Subject: Gigabit optical module for our switches

Hello,

We build network switches and need a hot-pluggable SFP transceiver for duplex single-mode fibre. It must carry 1.25 Gb/s over 10 km at 1310 nm. We expect to use 500,000 a year.

It has to fit any cage built to INF-8074i. The cage is 14.0 x 8.95 mm inside, and the module in it may be at most 13.55 x 8.55 mm, apart from earthing springs. From the module's rear, the cage's mouth is at 47.5 mm and the locking face for its latch tongue at 45.0 mm, both within 0.2. The locking post stands 0.45 to 0.65 mm proud. The card edge is 9.2 x 1.0 mm with 20 contacts, 3.2 mm inside the rear, and the last 10.4 mm is open underneath. The fibres come on LC plugs to IEC 61754-20, 6.25 mm apart.

Cages stand side by side at 14.25 mm. With the module locked, the part in front of the panel may project 12 mm and be 14.5 mm high. Mass is at most 18 g.

Technicians work from the front, one-handed, without tools and with the power on. Plugging may take 40 N. Locked, the module must hold 90 N; released, it must come out with 12.5 N. Releasing takes at most 10 N, must stay released during the pull, and must be impossible while fibres are plugged in. People lean on whatever they pull by, so 10 N downwards must not bend it. Single-mode must show as blue from the front.

The case runs from 0 to 70 °C in the switch's airflow. We supply 3.3 V, 300 mA and 1 W at most. Radio noise must not escape through the panel.

The mechanical parts, without optics and electronics, should cost no more than 1.20 dollars a set. We make small connector hardware. Our tools take at most two side actions, and our benches have small presses but no screwdriving stations.

Regards,
Purchasing and hardware team

## Design

**What the cage leaves me**

The standards fix the outside, so the real work is in three places: the nose, the lock, and the thin space between module and cage. I measure from the front face of the nose, with zero height at the underside. A body 55 mm long puts the cage's mouth 7.5 mm behind the front and the locking face at 10.0 mm. I take 13.5 x 8.5 mm as the section in the cage.

Three loads matter: 90 N on the locking post, 40 N on the card edge while plugging, and 10 N from a finger. The 12.5 N for pulling the released module out limits how hard the earthing springs may press.

**One casting, closed by a sheet**

The LC ports need square guides, catches and solid seats for the optics, and the case must shield and carry heat. That calls for metal with real shape in it. Two zinc halves would do, but a cast lid 0.7 mm thick over the area of the underside and flanks weighs about 4 g. The same area in 0.2 mm stainless steel weighs 1.4 g. The module comes to 16 g with the sheet, so the cast lid would take it past 18 g. The lid also needs plating, which costs money.

So the body is a zinc casting, open underneath, and a stainless U closes it from below. The room inside is 11.9 mm wide at the bottom. With 0.2 mm of cover on each side, that leaves zinc walls of 0.6 mm. Hot-chamber die casting fills them, and one tool lasts well at this volume. The core pulls downwards and forms the room and ports; one slide forms the ways under the LC catches. The casting is tumbled and nickel plated.

The port floor is a second casting, the nose base. With it separate, the body's core can draw straight out, and the optics can be laid in from below. The nose base also carries the lock.

**A lock that is strong and still moves**

The post must stand 0.65 mm out of the belly and then vanish. My first thought is a post on a bending plastic arm, with no pivot. It would be about 5.4 mm long. At 0.4 mm thick and 5.9 mm wide, the 90 N acts 0.57 mm off its middle, and bending alone gives 52 N·mm / 0.157 mm³ = 330 MPa. At 0.8 mm thick, the strain for 0.65 mm of travel is 1.5 x 0.8 x 0.65 / 5.4² = 2.7%, held for as long as the module is released. Glass-filled nylon takes neither.

A rigid rocker separates the two jobs. It turns on two 1.8 mm stub pins, 5.4 mm in front of the locking face. The pull acts 0.28 mm above the pins' axis, so it turns the post outwards, never in. A rib 1.2 mm wide stiffens the arm. It stands in the 1.56 mm divider between the ports and rises further there when the rocker moves. Just ahead of the post, direct pull gives 19 MPa and bending 37 MPa, about 55 together. At the radius where the arm joins the hub I estimate nearer 90 MPa, against about 110 for moist PA6-GF30 at room temperature. At 70 °C that nylon may fall below 90. The rocker is therefore moulded in PA6T/6I, a partly aromatic nylon, with 50% glass, which keeps well over 90 MPa when moist and hot. It costs more and needs a hotter tool.

Plated zinc would be stronger, but it would need paint to be blue. Moulded nylon comes out of the tool blue, with pins, hood, cam and spring pocket in one piece. The cost aim decides for nylon. The tool parts through the pins, and two slides form the slot under the hood.

A coil spring pushes the post out. With 0.2 mm wire, 1.2 mm mean diameter and five coils its rate is 1.6 N/mm, so 0.9 mm of compression gives 1.5 N.

**A handle that the fibres block**

A fixed pull tab long enough to pinch, say 15 mm, breaks the 12 mm limit. A push button stays in reach with the fibres plugged in, which the brief forbids. A wire bail folded over the nose solves both. It has to swing down through the space in front of the ports, so plugs stop it, and when open it is the handle.

The middle of the bail's lower bar is cranked and turns in a hanger on the nose base. The rest of the bar travels on a radius of 1.97 mm. Shut, it lies under the rocker's hood, so the post cannot withdraw. Opened by 90 degrees, it has pressed the cam down and rocked the actuator 11.3 degrees, which lifts the post's face 0.41 mm inside the belly. The cam has a crest at 12.1 degrees and a flat behind it, where the bar's path rises, so the spring keeps the bail open. The bar then meets two zinc cheeks, and further force bypasses the plastic.

The fibres must stop the grip before the post moves. With a plain ramp right under the shut bar, the post would be inside the belly at about 26 degrees. That early only the plugs' sprung levers may stand high enough to stop the grip, and a sprung lever gives way. The plugs' rigid housings, whose tops are about 6 mm up, stop it at about 52 degrees. So the cam starts with a round pocket, in which the bar swings free until 54 degrees. Then a steep ramp takes over, and the post is inside the belly at about 65. The pocket makes the rocker's head 0.7 mm deeper than the plain ramp would.

The wire is 0.9 mm hard-drawn stainless. With 10 N down on the open grip, each leg carries 5 N x 10.6 mm = 53 N·mm, or 740 MPa. In 0.7 mm wire that would be 1,570 MPa, and it would stay bent. A blue nylon sleeve, moulded over the wire's two ends, closes the frame. Shut, it snaps behind a small nub on the body, for which the frame springs 0.2 mm.

The cage's tongue is sprung towards the module and would follow the post inwards. The opening in the belly therefore tapers with the rocker's arm, so a tongue 5.1 mm wide rests on zinc from about 0.3 mm behind the locking face.

**Earthing without a hard pull**

A shell of 0.1 mm spring steel lies in a recess on top and clips round the nose. It has two arches and two short tabs on top, and one arch on each side. The cage presses the arches in by about 0.25 mm and the tabs by 0.18 mm. I estimate 1 N for each arch and 0.6 N for each tab. The top springs load the floor as well, so friction is (2 x 3.2 + 2) x 0.3 = 2.5 N. Strip of 0.2 mm would press eight times as hard, and 20 N of friction would fail the brief. Shell and cover both come from progressive dies.

**Board and optics**

The board is 1.0 mm FR4 in four layers. Two leaves of the cover press it up against bosses in the body. Each leaf is bent 2.5 degrees too far, which gives about 0.9 N. Two round keys in the body's walls take the plugging force: 40 N / (2 x 0.45 x 1.0 mm) = 44 MPa on the board's edge, which FR4 bears, as it takes over 200.

I buy the transmitter and receiver as LC subassemblies with isolated receptacles. Their 3 mm necks sit in half-round seats, closed by saddles on the nose base. Slack flex tails keep plug forces off the solder.

**Putting it together**

There are no screws; stakes and snaps suit the benches and the price.
1. Solder both optics to the board.
2. Lay them in the upturned body, with epoxy on the necks.
3. Add the nose base, then the bail, half open. Stake the hanger and the body's stud.
4. Put the spring in the rocker, lay the rocker into the cheeks and stake them.
5. Snap on the cover, then the shell.
6. Stick the label on the top and laser-mark the cover's right side.

**Check against the brief**

- Stop and locking face: not shown yet. They are drawn at 47.5 and 45.0 mm, but the nose base can sit 0.1 mm off before staking, and the rocker's pins have 0.05 mm of play each way. That leaves 0.05 of the 0.2 mm for casting and moulding, so the staking fixture must set the nose base from the body's rear.
- Section: to be tested. It is 13.5 x 8.5 mm, which leaves 0.05 mm each way, so finished modules must be gauged. A label on the cover's side would use up that 0.05 mm in width, so the text there is laser-marked, which needs a marking station.
- Post height: to be tested. It is drawn at 0.65 mm, the top of the range, so any spread upwards would miss; the tool must be trimmed downwards.
- Card edge, rear opening and port pitch: met, at 9.2 x 1.0 and 3.2 mm inside the rear, 10.4 and 6.25 mm. The 20 contacts and the circuit are still to be laid out. Plugging with the power on depends on them: ground must mate first, then power, then signals.
- Front: met. It projects 10.1 mm of the 12 allowed and is 13.65 mm high, of 14.5; the bail is 13.6 mm wide on the 14.25 mm pitch.
- Mass: met, at 16 g of 18.
- Holding 90 N: to be tested. The rocker's nylon should bear the 90 MPa I estimate at the arm's radius, moist and at 70 °C too, but the tongue may mark the post's face.
- Plugging and pulling out: to be tested with real host connectors.
- Release: I estimate 3 to 5.5 N, to be tested, since it depends on how stiffly the sleeve joins the wire. The cam's ramp takes only about 0.3 N against the latch spring, long after the sleeve has left its nub. It needs no tool, and the cam holds it open, so the same hand can then pull. Whether the fibres block it in time is to be tested with real plugs: the grip should lie on their housings 2 degrees before the post starts to move, and 13 degrees before it is inside the belly.
- Post withdrawn: 0.41 mm inside, but about 0.23 mm with average play. The tongue's size varies between cages, so this needs a trial in several.
- 10 N on the open handle: to be tested; I estimate 850 MPa at the worst place.
- Blue front: met, by grip and rocker.
- Power: I estimate 0.7 W, or 0.21 A at 3.3 V. This, the 10 km link, case temperature and radio noise are to be tested.
- Tools: met; none needs more than two slides.
- Price: not costed. The sheet cover, the nylon rocker and the screwless assembly serve it, but the mechanical parts must be quoted against the 1.20 dollars before tools are ordered.

design.py (build123d, millimetres) builds the pieces and their assembly, and ends with product, the parts list, where each made piece names the folder of its shop programs. Its other words: bodies: what moves as one, the first standing still; joins: how the copies of a body hold; joints: a tree, each at 0 in the pose drawn; holds_by: the pair that keeps a setting, or hand, or load; flexible: thin and springy; stops: copies that meet at the end of a range; followers: pushed along until they touch; springs: their two ends; order: each copy with the way it comes from, and how far; show: about six seconds of the product at work; stands: false if it is held, hung or bolted down; mounted: what a wall, door or bench holds; set: formed after fitting; pushed: stays until it is moved on; part_of: the larger machine; yearly: how many are made in a year; spec: the ratings, loads, sizes and flows of such a product; turn: leaves its place by turning; tools: tool points with their payload.

FILE: design.py
"""Gigabit SFP transceiver, single-mode, duplex LC. The ports face -y; y = 0 is the nose, z = 0 the module's underside."""
from math import cos, hypot, radians, sin, tan

from build123d import *


# SFP MSA (INF-8074i; latch post to SFF-8432): outline, stop, latch post, rear opening and card edge
LENGTH, WIDTH, HEIGHT = 55, 13.5, 8.5
STOP_Y, POST_Y, OPEN_Y, CARD_END = LENGTH - 47.5, LENGTH - 45, LENGTH - 10.4, LENGTH - 3.2
POST_W, POST_L, POST_H = 2.65, 2.6, 0.65
CONNECTOR_W, CONNECTOR_H = 12.1, 5.7
CARD_W, CARD_T, CARD_Z = 9.2, 1, 2.25

# LC adapter (IEC 61754-20): two ports, each with a slot for the plug's lever and two catches for its ears
PORT, PORT_PITCH, FLOOR_Z = 4.69, 6.25, 1.5
LEVER_W, CATCH_GAP, CATCH_FRONT, CATCH_Y, CATCH_Z, CATCH_LIP_Z = 3.5, 2.75, 1.5, 3.1, 7.9, 8.6
FERRULE_D, FERRULE_L, STUB_Y = 1.25, 4, CATCH_Y + 9.9
AXIS_Z, PORT_X = FLOOR_Z + PORT / 2, (-PORT_PITCH / 2, PORT_PITCH / 2)

# Body
SHEET, BEND_R, PLAY, FIT = 0.2, 0.3, 0.1, 0.05
FLANK = WIDTH / 2 - SHEET
DRAFT, CORE_DRAFT, PORT_DRAFT, EDGE_R, ROOT_R, WALL = 1, 1.5, 0.5, 0.3, 0.4, 0.7
BAND_Y, LEDGE_Z, NOSE_W, NOSE_Y, NOSE_Z, BAR_Y, BAR_Z = 1.2, 6.9, 12.3, 6.3, 9.3, 5.5, 8.4
DECK_Y, DECK_Z, RAIL_Y, RAIL_X, STEP_Y = 7, 7.75, 13.6, 5.6, 32
RECESS_W, RECESS_Z, HEEL_L, HEEL_Z = 10.4, 8.35, 2, 4
ROOM_W, ROOF_Z, LIP_T, SLOT_END, WINDOW_Y = 11.9, 7.45, 0.9, 10, 30.6
SNAP_Y, NOTCH_L, NOTCH_X = (23.8, 39.6), 2.7, 6
BOSS_X, BOSS_L, KEY_X, KEY_D = 5.2, 4, 5.85, 1.2
DIVIDER_Z, TOE_W, TOE_L, TOE_Z, TENON_END, TENON_Z = 2.6, 0.6, 0.65, 1.35, 5, 2.5
STUD_Y, STUD_D, STUD_CAST, STUD_HEAD, STUD_L = 3.6, 1.4, 1.2, 2, 1.1
SEAT_Y, SEAT_L, NECK_D, RIM_Z = 13, 1.2, 3, SHEET + FIT

# Bail: a wire frame whose ends meet in the grip. The middle of its lower bar is cranked up and back, and is the hinge.
WIRE, WIRE_R, BAIL_W, BAIL_Y, BAIL_Z = 0.9, 1.1, 12.7, -0.75, -0.55
KNEE_H, LEAN, ARM_L, GRIP_L, SWING = 7.8, 40, 3.65, 9.5, 90
GRIP_D = 1.8
HINGE_Y, HINGE_Z, HINGE_L, CRANK_ANGLE, END_GAP = 0.95, 0.45, 3.7, 75, 0.4
GRIP_Y, GRIP_Z = BAIL_Y + ARM_L * sin(radians(LEAN)), BAIL_Z + KNEE_H + ARM_L * cos(radians(LEAN))
CRANK_Y, CRANK_Z = HINGE_Y - BAIL_Y, HINGE_Z - BAIL_Z
CRANK = hypot(CRANK_Y, CRANK_Z)
NUB_W, NUB_R, NUB_LIFT = 1.4, 0.3, 0.2  # the wire frame springs by NUB_LIFT as the grip snaps over the nub
NUB_Z = GRIP_Z - GRIP_D / 2 + NUB_LIFT - NUB_R
NUB_Y = GRIP_Y - ((GRIP_D / 2 + NUB_R) ** 2 - (GRIP_Z - NUB_Z) ** 2) ** 0.5

# Nose base
LINTEL_Z, LEG_X, LEG_Z, LEG_CHAMFER = 0.6, 4.5, -0.6, 0.5
CHANNEL_W, CHANNEL_Y, CHANNEL_Z, HATCH_Y, BASE_END = 6.3, 0.25, 0.85, 6.35, 16
HANGER_W, HANGER_L, HANGER_Z, PRONG_W = 2.4, 2.3, -0.4, 0.65
CHEEK_Y, CHEEK_Z = HINGE_Y + CRANK_Z + WIRE / 2, -2

# Latch actuator and its spring
PIVOT_Y, PIVOT_Z, PIN_D = 4.6, -0.6, 1.8
ROCK, ROCK_CREST, ROCK_OPEN = 13.3, 12.1, 11.3  # at the buffer, on the cam's crest, and with the bail open
HEAD_W, HEAD_Y, HEAD_Z, KEEL_W, KEEL_Z = 8.5, -2.6, -1.3, 5.3, -2.7
HOOD_Z, RIDGE_Y, RIDGE_Z = (0.4, 0.55), -0.95, 0.7
HOOD_END, EYE_X, EYE_Y, PIP_D, PIP_Y = -0.3, (0.8, 1.7), -1.6, 0.6, -1.5
CAM_W, CAM_END, CREST_Y, CREST_Z, CAM_R, CAM_TOP, WEB_W, WEB_Z = 7.6, 2.05, 1.53, -1.215, 0.15, -1.09, 1.5, -0.7
WAY_Y, FORK_W, FORK_Y, HUB_Y, HUB_END = BAIL_Y - WIRE / 2 - FIT, 3.4, 2.55, 4.1, 6.9
ARM_W, ARM_R, TAPER_Y, ARM_END, RIB_W, RIB_Y, RIB_TOP_Y, RIB_Z, RAMP_Y = 5.9, 0.9, 9.7, 11.2, 1.2, 5.4, 7.25, 3, 10.7
SPRING_X, SPRING_Y, SPRING_D, SPRING_WIRE, SPRING_L, SPRING_FREE, SPRING_COILS = 1.65, 5.6, 1.4, 0.2, 2.2, 3.1, 5
SPRING_Z = CHANNEL_Z - SPRING_L

# Spring shell. A finger is a list of (straight, bend angle, inside radius) from its root.
SHELL_T, SHELL_R, SHELL_Y, WING_Y, WING_END, WING_Z = 0.1, 0.6, 6.7, 1.3, 13.4, 6.8
PANEL_W, PANEL_END, RELIEF_Y, RELIEF_X, TONGUE_W, TONGUE_Y = 10.6, 29.9, (14.6, 16.2), 4.9, 8.8, 30.9
FINGER_W, FINGER_X, SIDE_Z, SLIT, FOOT_L = 2, 2.3, 4.4, 0.35, 0.6
TOE_OUT = 0.6
ARCH_ROOT, FRONT_ROOT = 30.4, 12.5
# The SFP cage (14 x 8.95) presses each arch in by 0.25, and the two tabs at its mouth by 0.18.
# The side arches have straight flanks, since a flatter curve would spring back
TOP_ARCH, SIDE_ARCH = ([(0, a, 1), (flank, -2 * a, 8.5), (flank, a, 1), (FOOT_L, 0, 0)] for a, flank in ((29, 0.3), (9, 3.15)))
TAB = [(0, 36, SHELL_R), (1.5, -72, 1.4), (0.3, 36, SHELL_R), (0.4, 0, 0)]
TONGUE = [(0, -30, SHELL_R), (1.8, 0, 0)]
WING = [(FLANK - SHELL_R, -90, SHELL_R), (DECK_Z - LINTEL_Z - 2 * SHELL_R, -65, SHELL_R), (0.2, 0, 0)]
WING_FREE = 3  # the wings are bent so many degrees further than they sit, and grip the nose

# Cover: its sides lean in with the body's draft, and the lances' tips stand on the floors of the notches
COVER_Y, COVER_Z, LANCE_W, LANCE_ROOT, LANCE_L, LANCE_ANGLE = 13.6, 7.6, 1.8, 6.2, 1, 20
SIDE = [(FLANK - BEND_R, 90 + DRAFT, BEND_R), (COVER_Z - SHEET - BEND_R, 0, 0)]
LANCE = [(0, LANCE_ANGLE, BEND_R), (LANCE_L, 0, 0)]
SNAP_Z = LANCE_ROOT - (BEND_R + SHEET) * sin(radians(LANCE_ANGLE + DRAFT)) - LANCE_L * cos(radians(LANCE_ANGLE + DRAFT))
# Two leaves press the board onto its bosses with 0.9 N each; four props stand just under it; two lips lead the rear edge into the cage
PROP_X, PROP_W, PROP_Y = 4.9, 1.2, (SNAP_Y[0], OPEN_Y - SHEET - BEND_R)
LIP_X, LIP_W, LIP_Z = 2.7, 2.5, 1.4
LEAF_Y, LEAF_ANGLE, LEAF_FREE = 30.5, 25, 2.5  # bent LEAF_FREE degrees further than it sits
LEAF_L = (CARD_Z - SHEET - (2 * BEND_R + SHEET) * (1 - cos(radians(LEAF_ANGLE)))) / sin(radians(LEAF_ANGLE))
LEAF = [(0, LEAF_ANGLE, BEND_R), (LEAF_L, -LEAF_ANGLE, BEND_R), (FOOT_L, 0, 0)]
PROP, LIP = ([(0, 90, BEND_R), (z - SHEET - BEND_R, 0, 0)] for z in (CARD_Z - PLAY, LIP_Z))
FLOOR_TABS = [(PROP, PROP_X, PROP_Y[0], PROP_W), (LEAF, PROP_X, LEAF_Y, PROP_W), (PROP, PROP_X, PROP_Y[1], PROP_W), (LIP, LIP_X, PROP_Y[1], LIP_W)]

# Board, optics and label
BOARD_W, BOARD_Y, SHOULDER_Y, BOARD_R, BEVEL = 11.4, 21.5, 45, 0.5, 0.3
SLEEVE_D, FLANGE_D, FLANGE_T, BARREL_D, CAN_Y, CAN_D, HEADER_Y = 2.9, 4, 0.8, 4.2, 16.3, 4.7, (19, 20)
FLEX_W, FLEX_T, FLEX_R, LEAD_D, LEAD_X, LEAD_END = 3.4, 0.1, 0.4, 0.45, (-1.35, -0.45, 0.45, 1.35), 23.6
LABEL_T, TOP_LABEL, TOP_LABEL_Y = 0.05, (9.3, 21.8, 1.2), 43.4
LIFT, STANDING = -KEEL_Z, (Align.CENTER, Align.CENTER, Align.MIN)


def pad(x, y, z, draft=0, mode=Mode.ADD, both=False, r=0):
    """A block over the spans x (or a width) and y at z[0] that tapers toward z[1]. r rounds its narrow end; both adds its mirror image."""
    x = x if isinstance(x, tuple) else (-x / 2, x / 2)
    height = abs(z[1] - z[0])
    grow = 2 * height * tan(radians(max(-draft, 0)))
    wide, narrow = z if draft >= 0 else reversed(z)
    with BuildPart(mode=Mode.PRIVATE) as block:
        with BuildSketch():
            Rectangle(x[1] - x[0] + grow, y[1] - y[0] + grow)
        extrude(amount=height, taper=abs(draft))
        if r:
            fillet(block.edges().group_by(Axis.Z)[-1], r)
    with Locations([Location((side * sum(x) / 2, sum(y) / 2, wide), (180 * (narrow < wide), 0, 0)) for side in (1, -1)[:1 + both]]):
        add(block.part, mode=mode)


def profile(points, width, at=(0,), mode=Mode.ADD):
    """A side view of (y, z) or (y, z, radius) corners, extruded to a width about each x of at."""
    with BuildSketch(*[Plane.YZ.offset(x) for x in at]) as side:
        Polygon(*[p[:2] for p in points], align=None)
        for p in points:
            if len(p) > 2:
                fillet(side.vertices().sort_by_distance(p[:2])[0], p[2])
    extrude(side.sketch, width / 2, dir=(1, 0, 0), both=True, mode=mode)


def strip(steps, plane, width, t=SHEET):
    """A bent strip whose middle plane starts at the plane's origin, along its x, and bends up toward its y."""
    with BuildSketch(plane) as section:
        with BuildLine():
            at, way = Vector(), Vector(1, 0)
            for straight, angle, radius in steps:
                if straight:
                    at = Line(at, at + way * straight) @ 1
                if angle:
                    arc = JernArc(at, way, radius + t / 2, angle)
                    at, way = arc @ 1, arc % 1
        trace(line_width=t)
    extrude(section.sketch, width / 2, both=True)


def k_factor(radius, t=SHEET):
    return 0.38 if radius <= t else 0.43 if radius <= 3 * t + 0.01 else 0.5


def flat_length(steps, t=SHEET):
    return sum(straight + radians(abs(angle)) * (radius + k_factor(radius, t) * t) for straight, angle, radius in steps)


def span(steps, t=SHEET):
    """How far a bent strip reaches from its root."""
    reach = heading = 0
    for straight, angle, radius in steps:
        reach += straight * cos(radians(heading)) + (radius + t / 2) * abs(sin(radians(heading + angle)) - sin(radians(heading)))
        heading += angle
    return reach


def stud(mode=Mode.ADD):
    """The body's stud as staked, which fills a countersunk hole in the nose base"""
    with Locations((0, STUD_Y, CHANNEL_Z)):
        Cylinder(STUD_D / 2, FLOOR_Z - CHANNEL_Z, align=STANDING, mode=mode)
        Cone(STUD_HEAD / 2, STUD_D / 2, (STUD_HEAD - STUD_D) / 2, align=STANDING, mode=mode)


def rocked(y, z, angle=ROCK):
    """Where a point of the actuator comes to when it is rocked right in."""
    c, s = cos(radians(angle)), sin(radians(angle))
    return PIVOT_Y + (y - PIVOT_Y) * c - (z - PIVOT_Z) * s, PIVOT_Z + (y - PIVOT_Y) * s + (z - PIVOT_Z) * c


def cross_pin(y, z, d, length, mode=Mode.ADD):
    with Locations(Location((0, y, z), (0, 90, 0))):
        Cylinder(d / 2, length, mode=mode)


def cradle(y, z, d, x, bottom, staked):
    """A bearing over the span x and its mirror image: cast open underneath, with two prongs that are staked half shut"""
    mouth, length = d / 2 if staked else d, 2 * x[1] + HANGER_W
    cross_pin(y, z, d, length, Mode.SUBTRACT)
    pad(length, (y - mouth / 2, y + mouth / 2), (z, bottom), mode=Mode.SUBTRACT)
    if not staked:
        for edge in (y - d / 2 - PRONG_W, y + d / 2):
            pad(x, (edge, edge + PRONG_W), (bottom, bottom - d / 4 * (z - d / 3 - bottom) / PRONG_W), both=True)


def bar_way():
    """The room that the bail's bar sweeps in the actuator. Its floor is a cam: a round pocket, in which the bar swings free
    until plugs would have stopped the grip, then a ramp, and a flat that keeps the open bail past centre."""
    reach = CRANK + WIRE / 2 + FIT
    pocket = [(HINGE_Y - reach * sin(radians(a)), HINGE_Z - reach * cos(radians(a))) for a in range(63, -1, -9)]
    hood = [(y, BAIL_Z + ((BAIL_Y - WAY_Y) * CRANK + (y - BAIL_Y) * CRANK_Z) / CRANK_Y) for y in (HOOD_END, WAY_Y)]
    return [*pocket[:-1], (*pocket[-1], ROOT_R), (CREST_Y, CREST_Z, CAM_R), (FORK_Y, CAM_TOP), (FORK_Y, FLOOR_Z), (HOOD_END, FLOOR_Z), hood[0], (*hood[1], ROOT_R)]


def on_side(z):
    """The middle of the cover's right side at a height."""
    return FLANK - BEND_R + (BEND_R + SHEET / 2) / cos(radians(DRAFT)) - (z - SHEET - BEND_R) * tan(radians(DRAFT))


def make_body(staked=True):
    """Die-cast housing, open underneath."""
    cut = Mode.SUBTRACT
    with BuildPart() as body:
        pad(2 * FLANK, (0, OPEN_Y + 1), (RIM_Z, DECK_Z), DRAFT, r=SHELL_R)
        pad(2 * FLANK, (RAIL_Y, OPEN_Y + 1), (RIM_Z, HEIGHT), DRAFT, r=EDGE_R)
        chamfer(body.edges().filter_by(Axis.Y).group_by(Axis.Z)[0], SHEET)
        pad(WIDTH, (OPEN_Y, LENGTH), (0, HEIGHT), DRAFT, r=EDGE_R)
        profile([(LENGTH - HEEL_L, 0), (LENGTH, HEEL_Z), (LENGTH + 1, HEEL_Z), (LENGTH + 1, 0)], 2 * WIDTH, mode=cut)
        # Ledge and deck for the spring shell, recess for the label
        pad(WIDTH, (-1, DECK_Y), (LEDGE_Z, NOSE_Z), mode=cut)
        pad(2 * RAIL_X, (NOSE_Y, STEP_Y), (DECK_Z, NOSE_Z), -5, cut, r=EDGE_R)
        pad(RECESS_W, (STEP_Y - 1, LENGTH + 1), (RECESS_Z, NOSE_Z), -5, cut)
        # Nose
        pad(WIDTH, (0, BAND_Y), (RIM_Z, LEDGE_Z), DRAFT)
        pad(NOSE_W, (EDGE_R, NOSE_Y), (LEDGE_Z, NOSE_Z), DRAFT, r=EDGE_R)
        profile([(EDGE_R, LEDGE_Z), (CATCH_FRONT, CATCH_LIP_Z), (CATCH_FRONT, NOSE_Z), (0, NOSE_Z), (0, LEDGE_Z)], WIDTH, mode=cut)
        # Seat for the nose base and room for the shell's hooks, with two mortises
        pad(2 * WIDTH, (-1, WING_END + PLAY), (0, FLOOR_Z), mode=cut)
        pad((PORT_X[1], WIDTH), (TOE_L, TENON_END), (FLOOR_Z, TENON_Z), CORE_DRAFT, cut, True)
        # The divider's toe
        pad(PORT_PITCH, (-1, TOE_L), (0, DIVIDER_Z), mode=cut)
        pad(TOE_W, (FIT, TOE_L), (DIVIDER_Z, TOE_Z))
        # Under the divider: room for the actuator's rib, and its buffer
        crest = rocked(RAMP_Y, RIB_Z)
        profile([(RIB_Y, 0), (RIB_Y, FLOOR_Z), rocked(RIB_TOP_Y - WALL, RIB_Z), crest, (SEAT_Y, crest[1]), (SEAT_Y, 0)], PORT_PITCH, mode=cut)
        # LC ports, lever slots and catches
        port, lever = ((PORT_X[1] - w / 2, PORT_X[1] + w / 2) for w in (PORT, LEVER_W))
        pad(port, (-1, SEAT_Y), (FLOOR_Z + PORT, FLOOR_Z), -PORT_DRAFT, cut, True)
        pad(lever, (-1, SEAT_Y), (FLOOR_Z + PORT, DECK_Z - WALL), CORE_DRAFT, cut, True)
        pad(lever, (-1, SLOT_END), (FLOOR_Z + PORT, BAR_Z), CORE_DRAFT, cut, True)
        pad(port, (-1, BAR_Y), (LEDGE_Z, NOSE_Z), -DRAFT, cut, True)
        catch_w = (PORT - CATCH_GAP) / 2 + 0.2
        profile([(CATCH_FRONT, CATCH_LIP_Z), (CATCH_Y, CATCH_Z), (CATCH_Y, NOSE_Z), (CATCH_FRONT, NOSE_Z)], catch_w,
                [x + side * (CATCH_GAP + catch_w) / 2 for x in PORT_X for side in (-1, 1)])
        # The shut grip lies in a groove, behind a nub on the divider
        profile([(NUB_Y - NUB_R, NUB_Z - NUB_R, NUB_R - 0.01), (NUB_Y - NUB_R, NUB_Z + NUB_R, NUB_R - 0.01), (GRIP_Y, NUB_Z + NUB_R), (GRIP_Y, NUB_Z - 2 * NUB_R)], NUB_W)
        cross_pin(GRIP_Y, GRIP_Z, GRIP_D + 0.02, WIDTH, cut)
        # Room for optics, board and host connector
        pad(ROOM_W, (SEAT_Y - AXIS_Z * tan(radians(CORE_DRAFT)), STEP_Y), (0, AXIS_Z), CORE_DRAFT, cut)
        pad(ROOM_W, (SEAT_Y + SEAT_L - PLAY, STEP_Y + 1), (0, DECK_Z - WALL), CORE_DRAFT, cut, r=ROOT_R)
        pad(ROOM_W, (STEP_Y - SHEET, LENGTH - LIP_T), (0, ROOF_Z), CORE_DRAFT, cut, r=ROOT_R)
        pad(CONNECTOR_W, (OPEN_Y, LENGTH + 1), (0, CONNECTOR_H), CORE_DRAFT, cut, r=ROOT_R)
        with Locations([Location((x, SEAT_Y, AXIS_Z), (90, 0, 0)) for x in PORT_X]):
            Cylinder((NECK_D + FIT) / 2, 4 * SEAT_L, mode=cut)
        profile([(WINDOW_Y, DECK_Z - WALL), (WINDOW_Y, HEIGHT), (STEP_Y, HEIGHT), (STEP_Y, ROOF_Z), (STEP_Y + 1, ROOF_Z), (STEP_Y + 1, DECK_Z - WALL)],
                TONGUE_W + 2 * SHEET, mode=cut)
        # Notches for the cover's snaps; behind them bosses that seat and key the board
        for y in SNAP_Y:
            pad((BOSS_X, FLANK - 0.3), (y - BOSS_L / 2, y + BOSS_L / 2), (ROOF_Z, CARD_Z + CARD_T), CORE_DRAFT, both=True)
            pad((NOTCH_X, WIDTH), (y - NOTCH_L / 2, y + NOTCH_L / 2), (SNAP_Z, NOSE_Z), -DRAFT, cut, True)
        pad(WIDTH, (SNAP_Y[0] - NOTCH_L / 2, SNAP_Y[0] + NOTCH_L / 2), (DECK_Z, NOSE_Z), -10, cut)
        with Locations([(x, SNAP_Y[1], CARD_Z + CARD_T / 2) for x in (-KEY_X, KEY_X)]):
            Cylinder(KEY_D / 2, CARD_T)
        if staked:
            stud()
        else:
            with Locations((0, STUD_Y, FLOOR_Z - STUD_L)):
                Cylinder(STUD_CAST / 2, STUD_L, align=STANDING)
    return body.part

def make_nose_base(staked=True):
    """Die-cast floor of the ports. It carries bail and latch, and shuts the optics into their seats."""
    cut, parting = Mode.SUBTRACT, FLOOR_Z - EDGE_R
    with BuildPart() as base:
        pad(2 * FLANK, (BAND_Y - PLAY, WING_END), (FLOOR_Z, LINTEL_Z))
        fillet(base.edges().filter_by(Axis.Y).group_by(Axis.Z)[0], SHELL_R)
        with BuildPart() as band:
            pad(WIDTH - FIT, (0, BAND_Y), (FLOOR_Z, LEG_Z))
            fillet(band.edges().filter_by(Axis.Y).group_by(Axis.Z)[0], 0.5)
            fillet(band.edges().group_by(Axis.Z)[-1].sort_by(Axis.Y)[0], EDGE_R)
            pad(2 * LEG_X, (-1, CHEEK_Y), (LEG_Z, LINTEL_Z), CORE_DRAFT, cut)
            profile([(0, LEG_Z), (0, LEG_Z + LEG_CHAMFER), (LEG_CHAMFER, LEG_Z)], WIDTH, mode=cut)
        pad(TOE_W + 2 * PLAY, (-1, TOE_L + PLAY), (TOE_Z - FIT, FLOOR_Z), mode=cut)
        pad((PORT_X[1] + PORT / 2 + FIT, FLANK - FIT), (TOE_L + PLAY, TENON_END - PLAY), (FLOOR_Z, TENON_Z - PLAY), CORE_DRAFT, both=True)
        # Belly, and two cheeks: their rear faces stop on the cage's mouth, their front faces stop the open bail
        pad(2 * RAIL_X, (STOP_Y - PLAY, COVER_Y - PLAY), (LINTEL_Z, 0), CORE_DRAFT)
        pad((CHANNEL_W / 2, LEG_X), (CHEEK_Y, STOP_Y), (LINTEL_Z, CHEEK_Z), DRAFT, both=True)
        # Channel for the actuator and slot for its rib
        pad(CHANNEL_W, (CHANNEL_Y, STOP_Y + PLAY), (0, CHANNEL_Z), mode=cut)
        pad(RIB_W + 4 * PLAY, (RIB_Y, STOP_Y), (0, FLOOR_Z), CORE_DRAFT, cut)
        # The hatch follows the arm's taper: the belly on both sides of the post holds the SFP cage's tongue down while the post withdraws
        with BuildSketch():
            half = [(ARM_W / 2 + 2 * PLAY, HATCH_Y), (ARM_W / 2 + 2 * PLAY, TAPER_Y + 2 * PLAY), (RIB_W / 2 + 2 * PLAY, ARM_END + 2 * PLAY)]
            Polygon(*half, *[(-x, y) for x, y in reversed(half)], align=None)
        extrude(amount=FLOOR_Z, taper=CORE_DRAFT, mode=cut)
        pad(POST_W + 4 * PLAY, (POST_Y, SEAT_Y), (0, FLOOR_Z), CORE_DRAFT, cut)
        stud(cut)
        # Hanger for the bail's hinge
        front, rear = HINGE_Y - HANGER_L / 2, HINGE_Y + HANGER_L / 2
        profile([(0, CHANNEL_Z), (0, LINTEL_Z), (front, HINGE_Z), (front, HANGER_Z), (rear, HANGER_Z), (rear, CHANNEL_Z)], HANGER_W)
        # Shelf over the cover, saddles under the optics
        pad(ROOM_W - 3 * PLAY, (SEAT_Y, BASE_END), (parting, RIM_Z), CORE_DRAFT)
        pad(ROOM_W - 3 * PLAY, (SEAT_Y, SEAT_Y + SEAT_L), (parting, AXIS_Z - FIT), CORE_DRAFT)
        with Locations([Location((x, SEAT_Y, AXIS_Z), (90, 0, 0)) for x in PORT_X]):
            Cylinder((NECK_D + FIT) / 2, 4 * SEAT_L, mode=cut)
        # The latch spring keeps the hinge at the top of its bearing and the actuator's pins at the bottom of theirs
        cradle(HINGE_Y, HINGE_Z - FIT, WIRE + PLAY, (0, HANGER_W / 2), HANGER_Z, staked)
        cradle(PIVOT_Y, PIVOT_Z + FIT, PIN_D + PLAY, (CHANNEL_W / 2 + FIT, LEG_X - FIT), CHEEK_Z, staked)
    return base.part


def make_actuator():
    """Rocker: the bail's bar presses its head down, its tail carries the latch post."""
    cut, tip, hub_w = Mode.SUBTRACT, POST_Y + POST_L, CHANNEL_W - 3 * PLAY
    with BuildPart() as actuator:
        with BuildSketch(Plane.XY.offset(PIVOT_Z)) as plan:
            half = [(HEAD_W / 2, HEAD_Y), (HEAD_W / 2, HOOD_END), (CAM_W / 2, HOOD_END), (CAM_W / 2, CAM_END), (hub_w / 2, CAM_END), (hub_w / 2, STOP_Y)]
            Polygon(*half, *[(-x, y) for x, y in reversed(half)], align=None)
            fillet(plan.vertices(), 0.15)
        extrude(amount=3, both=True, taper=DRAFT)
        profile([(HEAD_Y, KEEL_Z), (HEAD_Y, HOOD_Z[0]), (RIDGE_Y, HOOD_Z[1]), (RIDGE_Y, RIDGE_Z), (0, RIDGE_Z), (0, CHANNEL_Z), (STUD_Y, CHANNEL_Z),
                 (HUB_END, rocked(HUB_END, CHANNEL_Z - FIT, -ROCK)[1]), (HUB_END - FIT, CHEEK_Z), (HUB_Y, CHEEK_Z), (CAM_END, KEEL_Z)], WIDTH, mode=Mode.INTERSECT)
        pad((KEEL_W / 2, WIDTH), (HEAD_Y - 1, WAY_Y), (KEEL_Z, HEAD_Z), DRAFT, cut, True)
        pad((CAM_W / 2 - FIT, WIDTH), (HEAD_Y - 1, 0), (KEEL_Z, HEAD_Z), DRAFT, cut, True)
        pad((CAM_W / 2 - FIT, WIDTH), (BAIL_Y, 0), (KEEL_Z, BAIL_Z), DRAFT, cut, True)
        # The hood hangs on the shut bail's bar, which so locks the latch; a web joins hood and cam
        profile(bar_way(), WIDTH, mode=cut)
        profile([(EYE_Y, HEAD_Z), (EYE_Y, HOOD_Z[0]), (HOOD_END, HOOD_Z[0]), (HOOD_END, WEB_Z, EDGE_R), (HUB_Y, WEB_Z), (HUB_Y, CHEEK_Z + FIT), (0, KEEL_Z + FIT)], WEB_W)
        cross_pin(PIVOT_Y, PIVOT_Z, PIN_D, 2 * (LEG_X - PLAY))
        pad(FORK_W, (CAM_END, HUB_Y), (WEB_Z, FLOOR_Z), -DRAFT, cut, r=EDGE_R)
        # Arm and rib: rocked in, the arm stays under the ports' floor and the rib within their divider
        with BuildPart():
            with BuildSketch(Plane.XY.offset(FIT)):
                half = [(ARM_W / 2, HATCH_Y), (ARM_W / 2, TAPER_Y), (RIB_W / 2, ARM_END)]
                Polygon(*half, *[(-x, y) for x, y in reversed(half)], align=None)
            extrude(amount=FLOOR_Z)
            profile([(HATCH_Y + 2 * PLAY, 0), rocked(HATCH_Y + 2 * PLAY, FLOOR_Z, -ROCK_CREST), rocked(tip, FLOOR_Z, -ROCK_CREST), (tip, 0)], WIDTH, mode=Mode.INTERSECT)
        profile([(RIB_Y, FIT), (RIB_TOP_Y, RIB_Z, 1), (RAMP_Y, RIB_Z, 1), (tip, FLOOR_Z - ROOT_R), (tip, FIT)], RIB_W)
        fillet(actuator.edges().filter_by(Axis.X).sort_by_distance((0, HUB_END, FIT))[0], ARM_R)
        # SFP latch post: a triangle with a square face, and a ramp that runs on to the rib's tip
        with BuildSketch(Plane.XY.offset(FIT)):
            Polygon((-POST_W / 2, POST_Y), (POST_W / 2, POST_Y), (POST_W / 2, POST_Y + 0.25), (0, tip - FIT), (-POST_W / 2, POST_Y + 0.25), align=None)
        extrude(amount=-POST_H - FIT)
        profile([(RAMP_Y, -POST_H), (tip, -POST_H), (tip, EDGE_R)], WIDTH, mode=cut)
        # Two pockets core the hub out; one holds the spring
        with Locations([(x, SPRING_Y, SPRING_Z) for x in (-SPRING_X, SPRING_X)]):
            Cone((SPRING_D + PLAY) / 2, (SPRING_D + 2 * PLAY) / 2, SPRING_L, align=STANDING, mode=cut)
        # Two eyes and a pip in the hood
        pad(EYE_X, (EYE_Y, RIDGE_Y), (BAIL_Z, FLOOR_Z), mode=cut, both=True)
        with Locations((0, PIP_Y, HOOD_Z[0] + FIT)):
            Sphere(PIP_D / 2, arc_size1=0, align=None)
    return actuator.part


def bail_corners():
    """The wire's path from one end to the other."""
    half = [(END_GAP / 2, GRIP_Y, GRIP_Z), (BAIL_W / 2, GRIP_Y, GRIP_Z), (BAIL_W / 2, BAIL_Y, BAIL_Z + KNEE_H), (BAIL_W / 2, BAIL_Y, BAIL_Z),
            (HINGE_L / 2 + CRANK / tan(radians(CRANK_ANGLE)), BAIL_Y, BAIL_Z), (HINGE_L / 2, HINGE_Y, HINGE_Z)]
    return [Vector(p) for p in half] + [Vector(-x, y, z) for x, y, z in reversed(half)]


def make_bail():
    with BuildPart() as bail:
        with BuildLine() as path:
            FilletPolyline(*bail_corners(), radius=WIRE_R)
        with BuildSketch(Plane(bail_corners()[0], z_dir=(1, 0, 0))):
            Circle(WIRE / 2)
        sweep(path=path.wire())
    return bail.part


def make_grip():
    """Moulded over both ends of the bail, which it joins."""
    with BuildPart() as grip:
        with BuildSketch(Plane.YZ):
            Circle(GRIP_D / 2)
        extrude(amount=GRIP_L / 2, both=True)
        fillet(grip.edges().filter_by(GeomType.CIRCLE), 0.15)
        with BuildSketch(Plane.YZ.offset(END_GAP / 2), Plane.ZY.offset(END_GAP / 2)):
            Circle(WIRE / 2)
        extrude(amount=GRIP_L, mode=Mode.SUBTRACT)
    return grip.part


def make_latch_spring():
    """Coil spring, shut in between a pocket of the actuator and the nose base; it presses the latch post out"""
    with BuildPart() as spring:
        with BuildSketch():
            Circle(SPRING_D / 2)
            Circle(SPRING_D / 2 - SPRING_WIRE, mode=Mode.SUBTRACT)
        extrude(amount=SPRING_L)
    return spring.part


def finger(steps, plane, toe):
    """A finger in its window. The plane lies mid-sheet at the root: x along the finger, y outward, z toward its toe."""
    end, half = flat_length(steps, SHELL_T) + SLIT, FINGER_W / 2 + SLIT
    across = Plane(plane.origin, x_dir=plane.x_dir, z_dir=-plane.y_dir)
    with BuildSketch(across) as window:
        Rectangle(end, 2 * half, align=(Align.MIN, Align.CENTER))
        if toe:
            with Locations((end, 0)):
                Rectangle(FOOT_L + 2 * SLIT, half + TOE_OUT, align=(Align.MAX, Align.MIN))
    extrude(window.sketch, SHELL_T, both=True, mode=Mode.SUBTRACT)
    strip(steps, plane, FINGER_W, SHELL_T)
    if toe:
        with BuildSketch(across) as foot:
            with Locations((span(steps, SHELL_T), 0)):
                Rectangle(FOOT_L, FINGER_W / 2 + TOE_OUT, align=(Align.MAX, Align.MIN))
        extrude(foot.sketch, SHELL_T / 2, both=True)


def make_shell():
    """Stamped spring shell: four earthing arches, two tabs, two wings that hook under the nose base, a tongue under the roof."""
    cut, mid = Mode.SUBTRACT, DECK_Z + SHELL_T / 2
    with BuildPart() as shell:
        strip(WING, Plane((0, (WING_Y + WING_END) / 2, mid), x_dir=(1, 0, 0), z_dir=(0, -1, 0)), WING_END - WING_Y, SHELL_T)
        pad(2 * WIDTH, (0, SHELL_Y), (WING_Z, HEIGHT), mode=cut)
        pad((0, PANEL_W / 2), (WING_END, PANEL_END), (DECK_Z, DECK_Z + SHELL_T))
        pad((0, TONGUE_W / 2), (PANEL_END, TONGUE_Y), (DECK_Z, DECK_Z + SHELL_T))
        pad((RELIEF_X, FLANK), RELIEF_Y, (DECK_Z, HEIGHT), mode=cut)
        mirror(about=Plane.YZ)
        strip(TONGUE, Plane((0, TONGUE_Y, mid), x_dir=(0, 1, 0), z_dir=(1, 0, 0)), TONGUE_W, SHELL_T)
        finger(TOP_ARCH, Plane((-FINGER_X, ARCH_ROOT, mid), x_dir=(0, -1, 0), z_dir=(-1, 0, 0)), True)
        finger(TAB, Plane((-FINGER_X, FRONT_ROOT, mid), x_dir=(0, -1, 0), z_dir=(-1, 0, 0)), False)
        finger(SIDE_ARCH, Plane((-FLANK - SHELL_T / 2, FRONT_ROOT, SIDE_Z), x_dir=(0, -1, 0), z_dir=(0, 0, -1)), True)
        split(bisect_by=Plane.YZ, keep=Keep.BOTTOM)
        mirror(about=Plane.YZ)
    return shell.part


def make_cover():
    """Stamped bottom cover: four lances snap into the body, and tabs of its floor hold the board."""
    cut, middle = Mode.SUBTRACT, (COVER_Y + OPEN_Y) / 2
    with BuildPart() as cover:
        strip(SIDE, Plane((0, middle, SHEET / 2), x_dir=(1, 0, 0), z_dir=(0, -1, 0)), OPEN_Y - COVER_Y)
        pad(2 * LIP_X, (PROP_Y[1], OPEN_Y), (0, SHEET), mode=cut)
        for steps, x, y, width in FLOOR_TABS:
            pad((x - width / 2 - SLIT, x + width / 2 + SLIT), (y, y + flat_length(steps) + SLIT), (0, SHEET), mode=cut)
            strip(steps, Plane((x, y, SHEET / 2), x_dir=(0, 1, 0), z_dir=(1, 0, 0)), width)
        for y in SNAP_Y:
            root = Plane((on_side(LANCE_ROOT), y, LANCE_ROOT), x_dir=(tan(radians(DRAFT)), 0, -1), z_dir=(0, 1, 0))
            with BuildSketch(root) as window:
                Rectangle(flat_length(LANCE) + SLIT, 2 * SHEET, align=(Align.MIN, Align.CENTER))
            extrude(window.sketch, LANCE_W / 2 + SLIT, both=True, mode=cut)
            strip(LANCE, root, LANCE_W)
        mirror(about=Plane.YZ)
    return cover.part


def board_outline():
    with BuildSketch() as plan:
        half = [(BOARD_W / 2, BOARD_Y), (BOARD_W / 2, SHOULDER_Y), (CARD_W / 2, SHOULDER_Y), (CARD_W / 2, CARD_END)]
        Polygon(*half, *[(-x, y) for x, y in reversed(half)], align=None)
        fillet(plan.vertices().filter_by_position(Axis.Y, BOARD_Y, SHOULDER_Y), BOARD_R)
        with Locations([(x, SNAP_Y[1]) for x in (-KEY_X, KEY_X)]):
            Circle(KEY_D / 2 + FIT, mode=Mode.SUBTRACT)
    return plan.sketch


def make_board():
    """Four-layer board with the SFP card edge; two notches take the body's keys"""
    with BuildPart() as board:
        extrude(board_outline(), CARD_T)
        chamfer(board.edges().filter_by(Axis.X).group_by(Axis.Y)[-1], BEVEL)
    return board.part


def make_optic(header_d, pin_circle):
    """An LC optical subassembly as bought: sleeve, flange, neck, insulating barrel, TO can, and a slack flex tail from its four leads to the board"""
    mouth, flange, barrel, end = STUB_Y - FERRULE_L, SEAT_Y - FLANGE_T, SEAT_Y + SEAT_L + PLAY, HEADER_Y[1]
    with BuildPart() as optic:
        with BuildSketch():
            steps = [(0, STUB_Y), (FERRULE_D, STUB_Y), (FERRULE_D, mouth + 0.2), (FERRULE_D + 0.4, mouth), (SLEEVE_D, mouth), (SLEEVE_D, flange),
                     (FLANGE_D, flange), (FLANGE_D, SEAT_Y), (NECK_D, SEAT_Y), (NECK_D, barrel), (BARREL_D, barrel), (BARREL_D, CAN_Y),
                     (CAN_D, CAN_Y), (CAN_D, HEADER_Y[0]), (header_d, HEADER_Y[0]), (header_d, end), (0, end)]
            Polygon(*[(d / 2, y) for d, y in steps], align=None)
        revolve(axis=Axis.Y)
        with BuildSketch(Plane.XZ.offset(-end)):
            with PolarLocations(pin_circle / 2, 4, 45):
                Circle(LEAD_D / 2)
        extrude(amount=-LEAD_D)
        bend, land = FLEX_R + FLEX_T / 2, CARD_Z + CARD_T + FLEX_T / 2 - AXIS_Z
        flex = [(FLEX_W, 180, FLEX_R), (FLEX_W / 2 - bend - land, -90, FLEX_R), (LEAD_END - end - 3 * bend, 0, 0)]
        strip(flex, Plane((0, end + FLEX_T / 2, -FLEX_W / 2), x_dir=(0, 0, 1), z_dir=(-1, 0, 0)), FLEX_W, FLEX_T)
    return optic.part


def make_tosa():
    return make_optic(3.8, 1.43)  # TO-38


def make_rosa():
    return make_optic(4.1, 2)  # TO-41


def make_top_label():
    with BuildPart() as label:
        with BuildSketch():
            RectangleRounded(*TOP_LABEL)
        extrude(amount=LABEL_T)
    return label.part


def up(x, y, z):
    """A place on the module, as it stands on the floor."""
    return [x, y, z + LIFT]


if __name__ == "__main__":
    assembly = Compound(children=[
        Location(up(0, 0, 0)) * make_body(),  # Body-1
        Location(up(0, 0, 0)) * make_nose_base(),  # Nose base-1
        Location(up(0, 0, 0)) * make_shell(),  # Spring shell-1
        Location(up(0, 0, 0)) * make_cover(),  # Cover-1
        Location(up(0, 0, 0)) * make_actuator(),  # Latch actuator-1
        Location(up(SPRING_X, SPRING_Y, SPRING_Z)) * make_latch_spring(),  # Latch spring-1
        Location(up(0, 0, 0)) * make_bail(),  # Bail-1
        Location(up(0, GRIP_Y, GRIP_Z)) * make_grip(),  # Grip sleeve-1
        Location(up(0, 0, CARD_Z)) * make_board(),  # Circuit board-1
        Location(up(PORT_X[0], 0, AXIS_Z)) * make_tosa(),  # Laser TOSA-1
        Location(up(PORT_X[1], 0, AXIS_Z)) * make_rosa(),  # Receiver ROSA-1
        Location(up(0, TOP_LABEL_Y, RECESS_Z)) * make_top_label(),  # Top label-1
    ])

product = {
    "name": "SFP transceiver, 1000BASE-LX, single-mode, duplex LC",
    "yearly": 500000,
    "part_of": "network switch",
    "stands": False,
    "mounted": ["Body-1"],
    "pieces": {
        "Body": {"folder": "body", "material": "zinc", "finish": "nickel", "set": True},
        "Nose base": {"folder": "nose_base", "material": "zinc", "finish": "nickel", "set": True},
        "Spring shell": {"folder": "spring_shell", "material": "stainless spring steel 301", "finish": "stainless steel", "flexible": True},
        "Cover": {"folder": "cover", "material": "stainless steel 304", "finish": "stainless steel", "flexible": True},  # half-hard strip, laser-marked on its right side
        "Latch actuator": {"folder": "latch_actuator", "material": "PA6T/6I-GF50", "finish": "#3a82a8 plastic"},
        "Latch spring": {"folder": "latch_spring", "material": "stainless steel 304", "finish": "stainless steel"},
        "Bail": {"folder": "bail", "material": "stainless steel 304", "finish": "stainless steel"},  # hard-drawn wire
        "Grip sleeve": {"folder": "grip_sleeve", "material": "PA6", "finish": "#3a82a8 plastic"},
        "Circuit board": {"folder": "circuit_board", "material": "FR4", "finish": "green"},
        # Both optics also hold zirconia, glass, polyimide and a gilt header
        "Laser TOSA": {"bought": "LC TOSA, TO-38, 1310 nm Fabry-Perot laser with monitor diode, isolated receptacle, flex tail, 1.25 Gb/s, 0.05 W", "material": "stainless steel 304", "finish": "stainless steel", "grams": 0.9},
        "Receiver ROSA": {"bought": "LC ROSA, TO-41, InGaAs PIN diode with preamplifier, isolated receptacle, flex tail, 1.25 Gb/s, 3.3 V 0.1 W", "material": "stainless steel 304", "finish": "stainless steel", "grams": 0.8},
        "Top label": {"folder": "top_label", "material": "PET", "finish": "white plastic"},
    },
    "bodies": {"frame": ["Body-1"], "latch": ["Latch actuator-1"], "bail": ["Bail-1", "Grip sleeve-1"]},
    "joins": [["Body-1", "Nose base-1", "stake"], ["Grip sleeve-1", "Bail-1", "overmould"], ["Cover-1", "Body-1", "snap"], ["Spring shell-1", "Nose base-1", "snap"],
              ["Laser TOSA-1", "Circuit board-1", "solder"], ["Receiver ROSA-1", "Circuit board-1", "solder"],
              ["Laser TOSA-1", "Body-1", "glue"], ["Receiver ROSA-1", "Body-1", "glue"],  # epoxy round the necks
              ["Top label-1", "Body-1", "glue"]],
    "joints": [
        {"name": "rock", "type": "hinge", "on": "frame", "moves": "latch", "at": up(0, PIVOT_Y, PIVOT_Z), "axis": [1, 0, 0], "range": [0, ROCK]},
        {"name": "bail", "type": "hinge", "on": "frame", "moves": "bail", "at": up(0, HINGE_Y, HINGE_Z), "axis": [1, 0, 0], "range": [0, SWING],
         "holds_by": ["Grip sleeve-1", "Body-1"]}],
    "followers": [{"joint": "rock", "between": ["Latch actuator-1", "Bail-1"], "pushed": True}],  # in by the cam, out by the hood and the spring

    "stops": [{"joint": "bail", "at": 0, "between": ["Grip sleeve-1", "Body-1"]},
              {"joint": "bail", "at": SWING, "between": ["Bail-1", "Nose base-1"]},
              {"joint": "rock", "at": ROCK, "between": ["Latch actuator-1", "Body-1"]},
              {"joint": "rock", "at": 0, "between": ["Latch actuator-1", "Nose base-1"]}],

    "springs": [{"copy": "Latch spring-1", "from": ["frame", up(SPRING_X, SPRING_Y, CHANNEL_Z)], "to": ["latch", up(SPRING_X, SPRING_Y, SPRING_Z)]}],
    "order": [
        {"put": ["Body-1"]},
        {"group": "engine", "steps": [{"put": ["Circuit board-1"]}, {"put": ["Laser TOSA-1", "Receiver ROSA-1"], "from": [0, 0, 1], "travel": 10}]},
        {"put": ["@engine"], "from": [0, 0, -1], "travel": 12},
        {"put": ["Nose base-1"], "from": [0, 0, -1], "travel": 8},
        {"group": "handle", "steps": [{"put": ["Bail-1"]}, {"put": ["Grip sleeve-1"], "from": [0, 0, 1], "travel": 5}]},  # moulded in place
        {"put": ["@handle"], "turn": {"at": up(0, HINGE_Y, HINGE_Z), "axis": [1, 0, 0], "angle": SWING / 2}, "from": [0, 0, -1], "travel": 12},  # then hanger and stud are staked
        {"group": "rocker", "steps": [{"put": ["Latch actuator-1"]}, {"put": ["Latch spring-1"], "from": [0, 0, 1], "travel": 5}]},
        # With the bail half open, so that its bar is behind the hood; then the cheeks are staked
        {"put": ["@rocker"], "from": [0, 0, -1], "travel": 8},
        {"put": ["Cover-1"], "from": [0, 0, -1], "travel": 12},
        {"put": ["Spring shell-1"], "turn": {"at": up(0, STEP_Y, ROOF_Z), "axis": [1, 0, 0], "angle": -25}, "from": [0, -1, 1], "travel": 12},
        {"put": ["Top label-1"], "from": [0, 0, 1], "travel": 5}],
    "show": [{"move": {"bail": SWING}, "seconds": 2}, {"move": {"bail": 20}, "seconds": 1}, {"move": {"bail": SWING}, "seconds": 1}, {"move": {"bail": 0}, "seconds": 2}],
    "spec": {"mates": [["Body-1", "SFP module"], ["Body-1", "LC adapter"]],
             "swap": {"pull": [0, -1, 0], "grip": "Grip sleeve-1", "release": "bail", "tools": False},
             "work": [{"drive": "bail", "by": "finger", "out": "rock", "travel": ROCK_OPEN}],
             "loads": [{"on": "Latch actuator-1", "newtons": 90, "way": [0, 1, 0], "at": up(0, POST_Y, -POST_H / 2)},
                       {"on": "Circuit board-1", "newtons": 40, "way": [0, -1, 0], "at": up(0, CARD_END, CARD_Z + CARD_T / 2)}],
             "volts": 3.3, "watts": 0.7, "grams": 16},
}
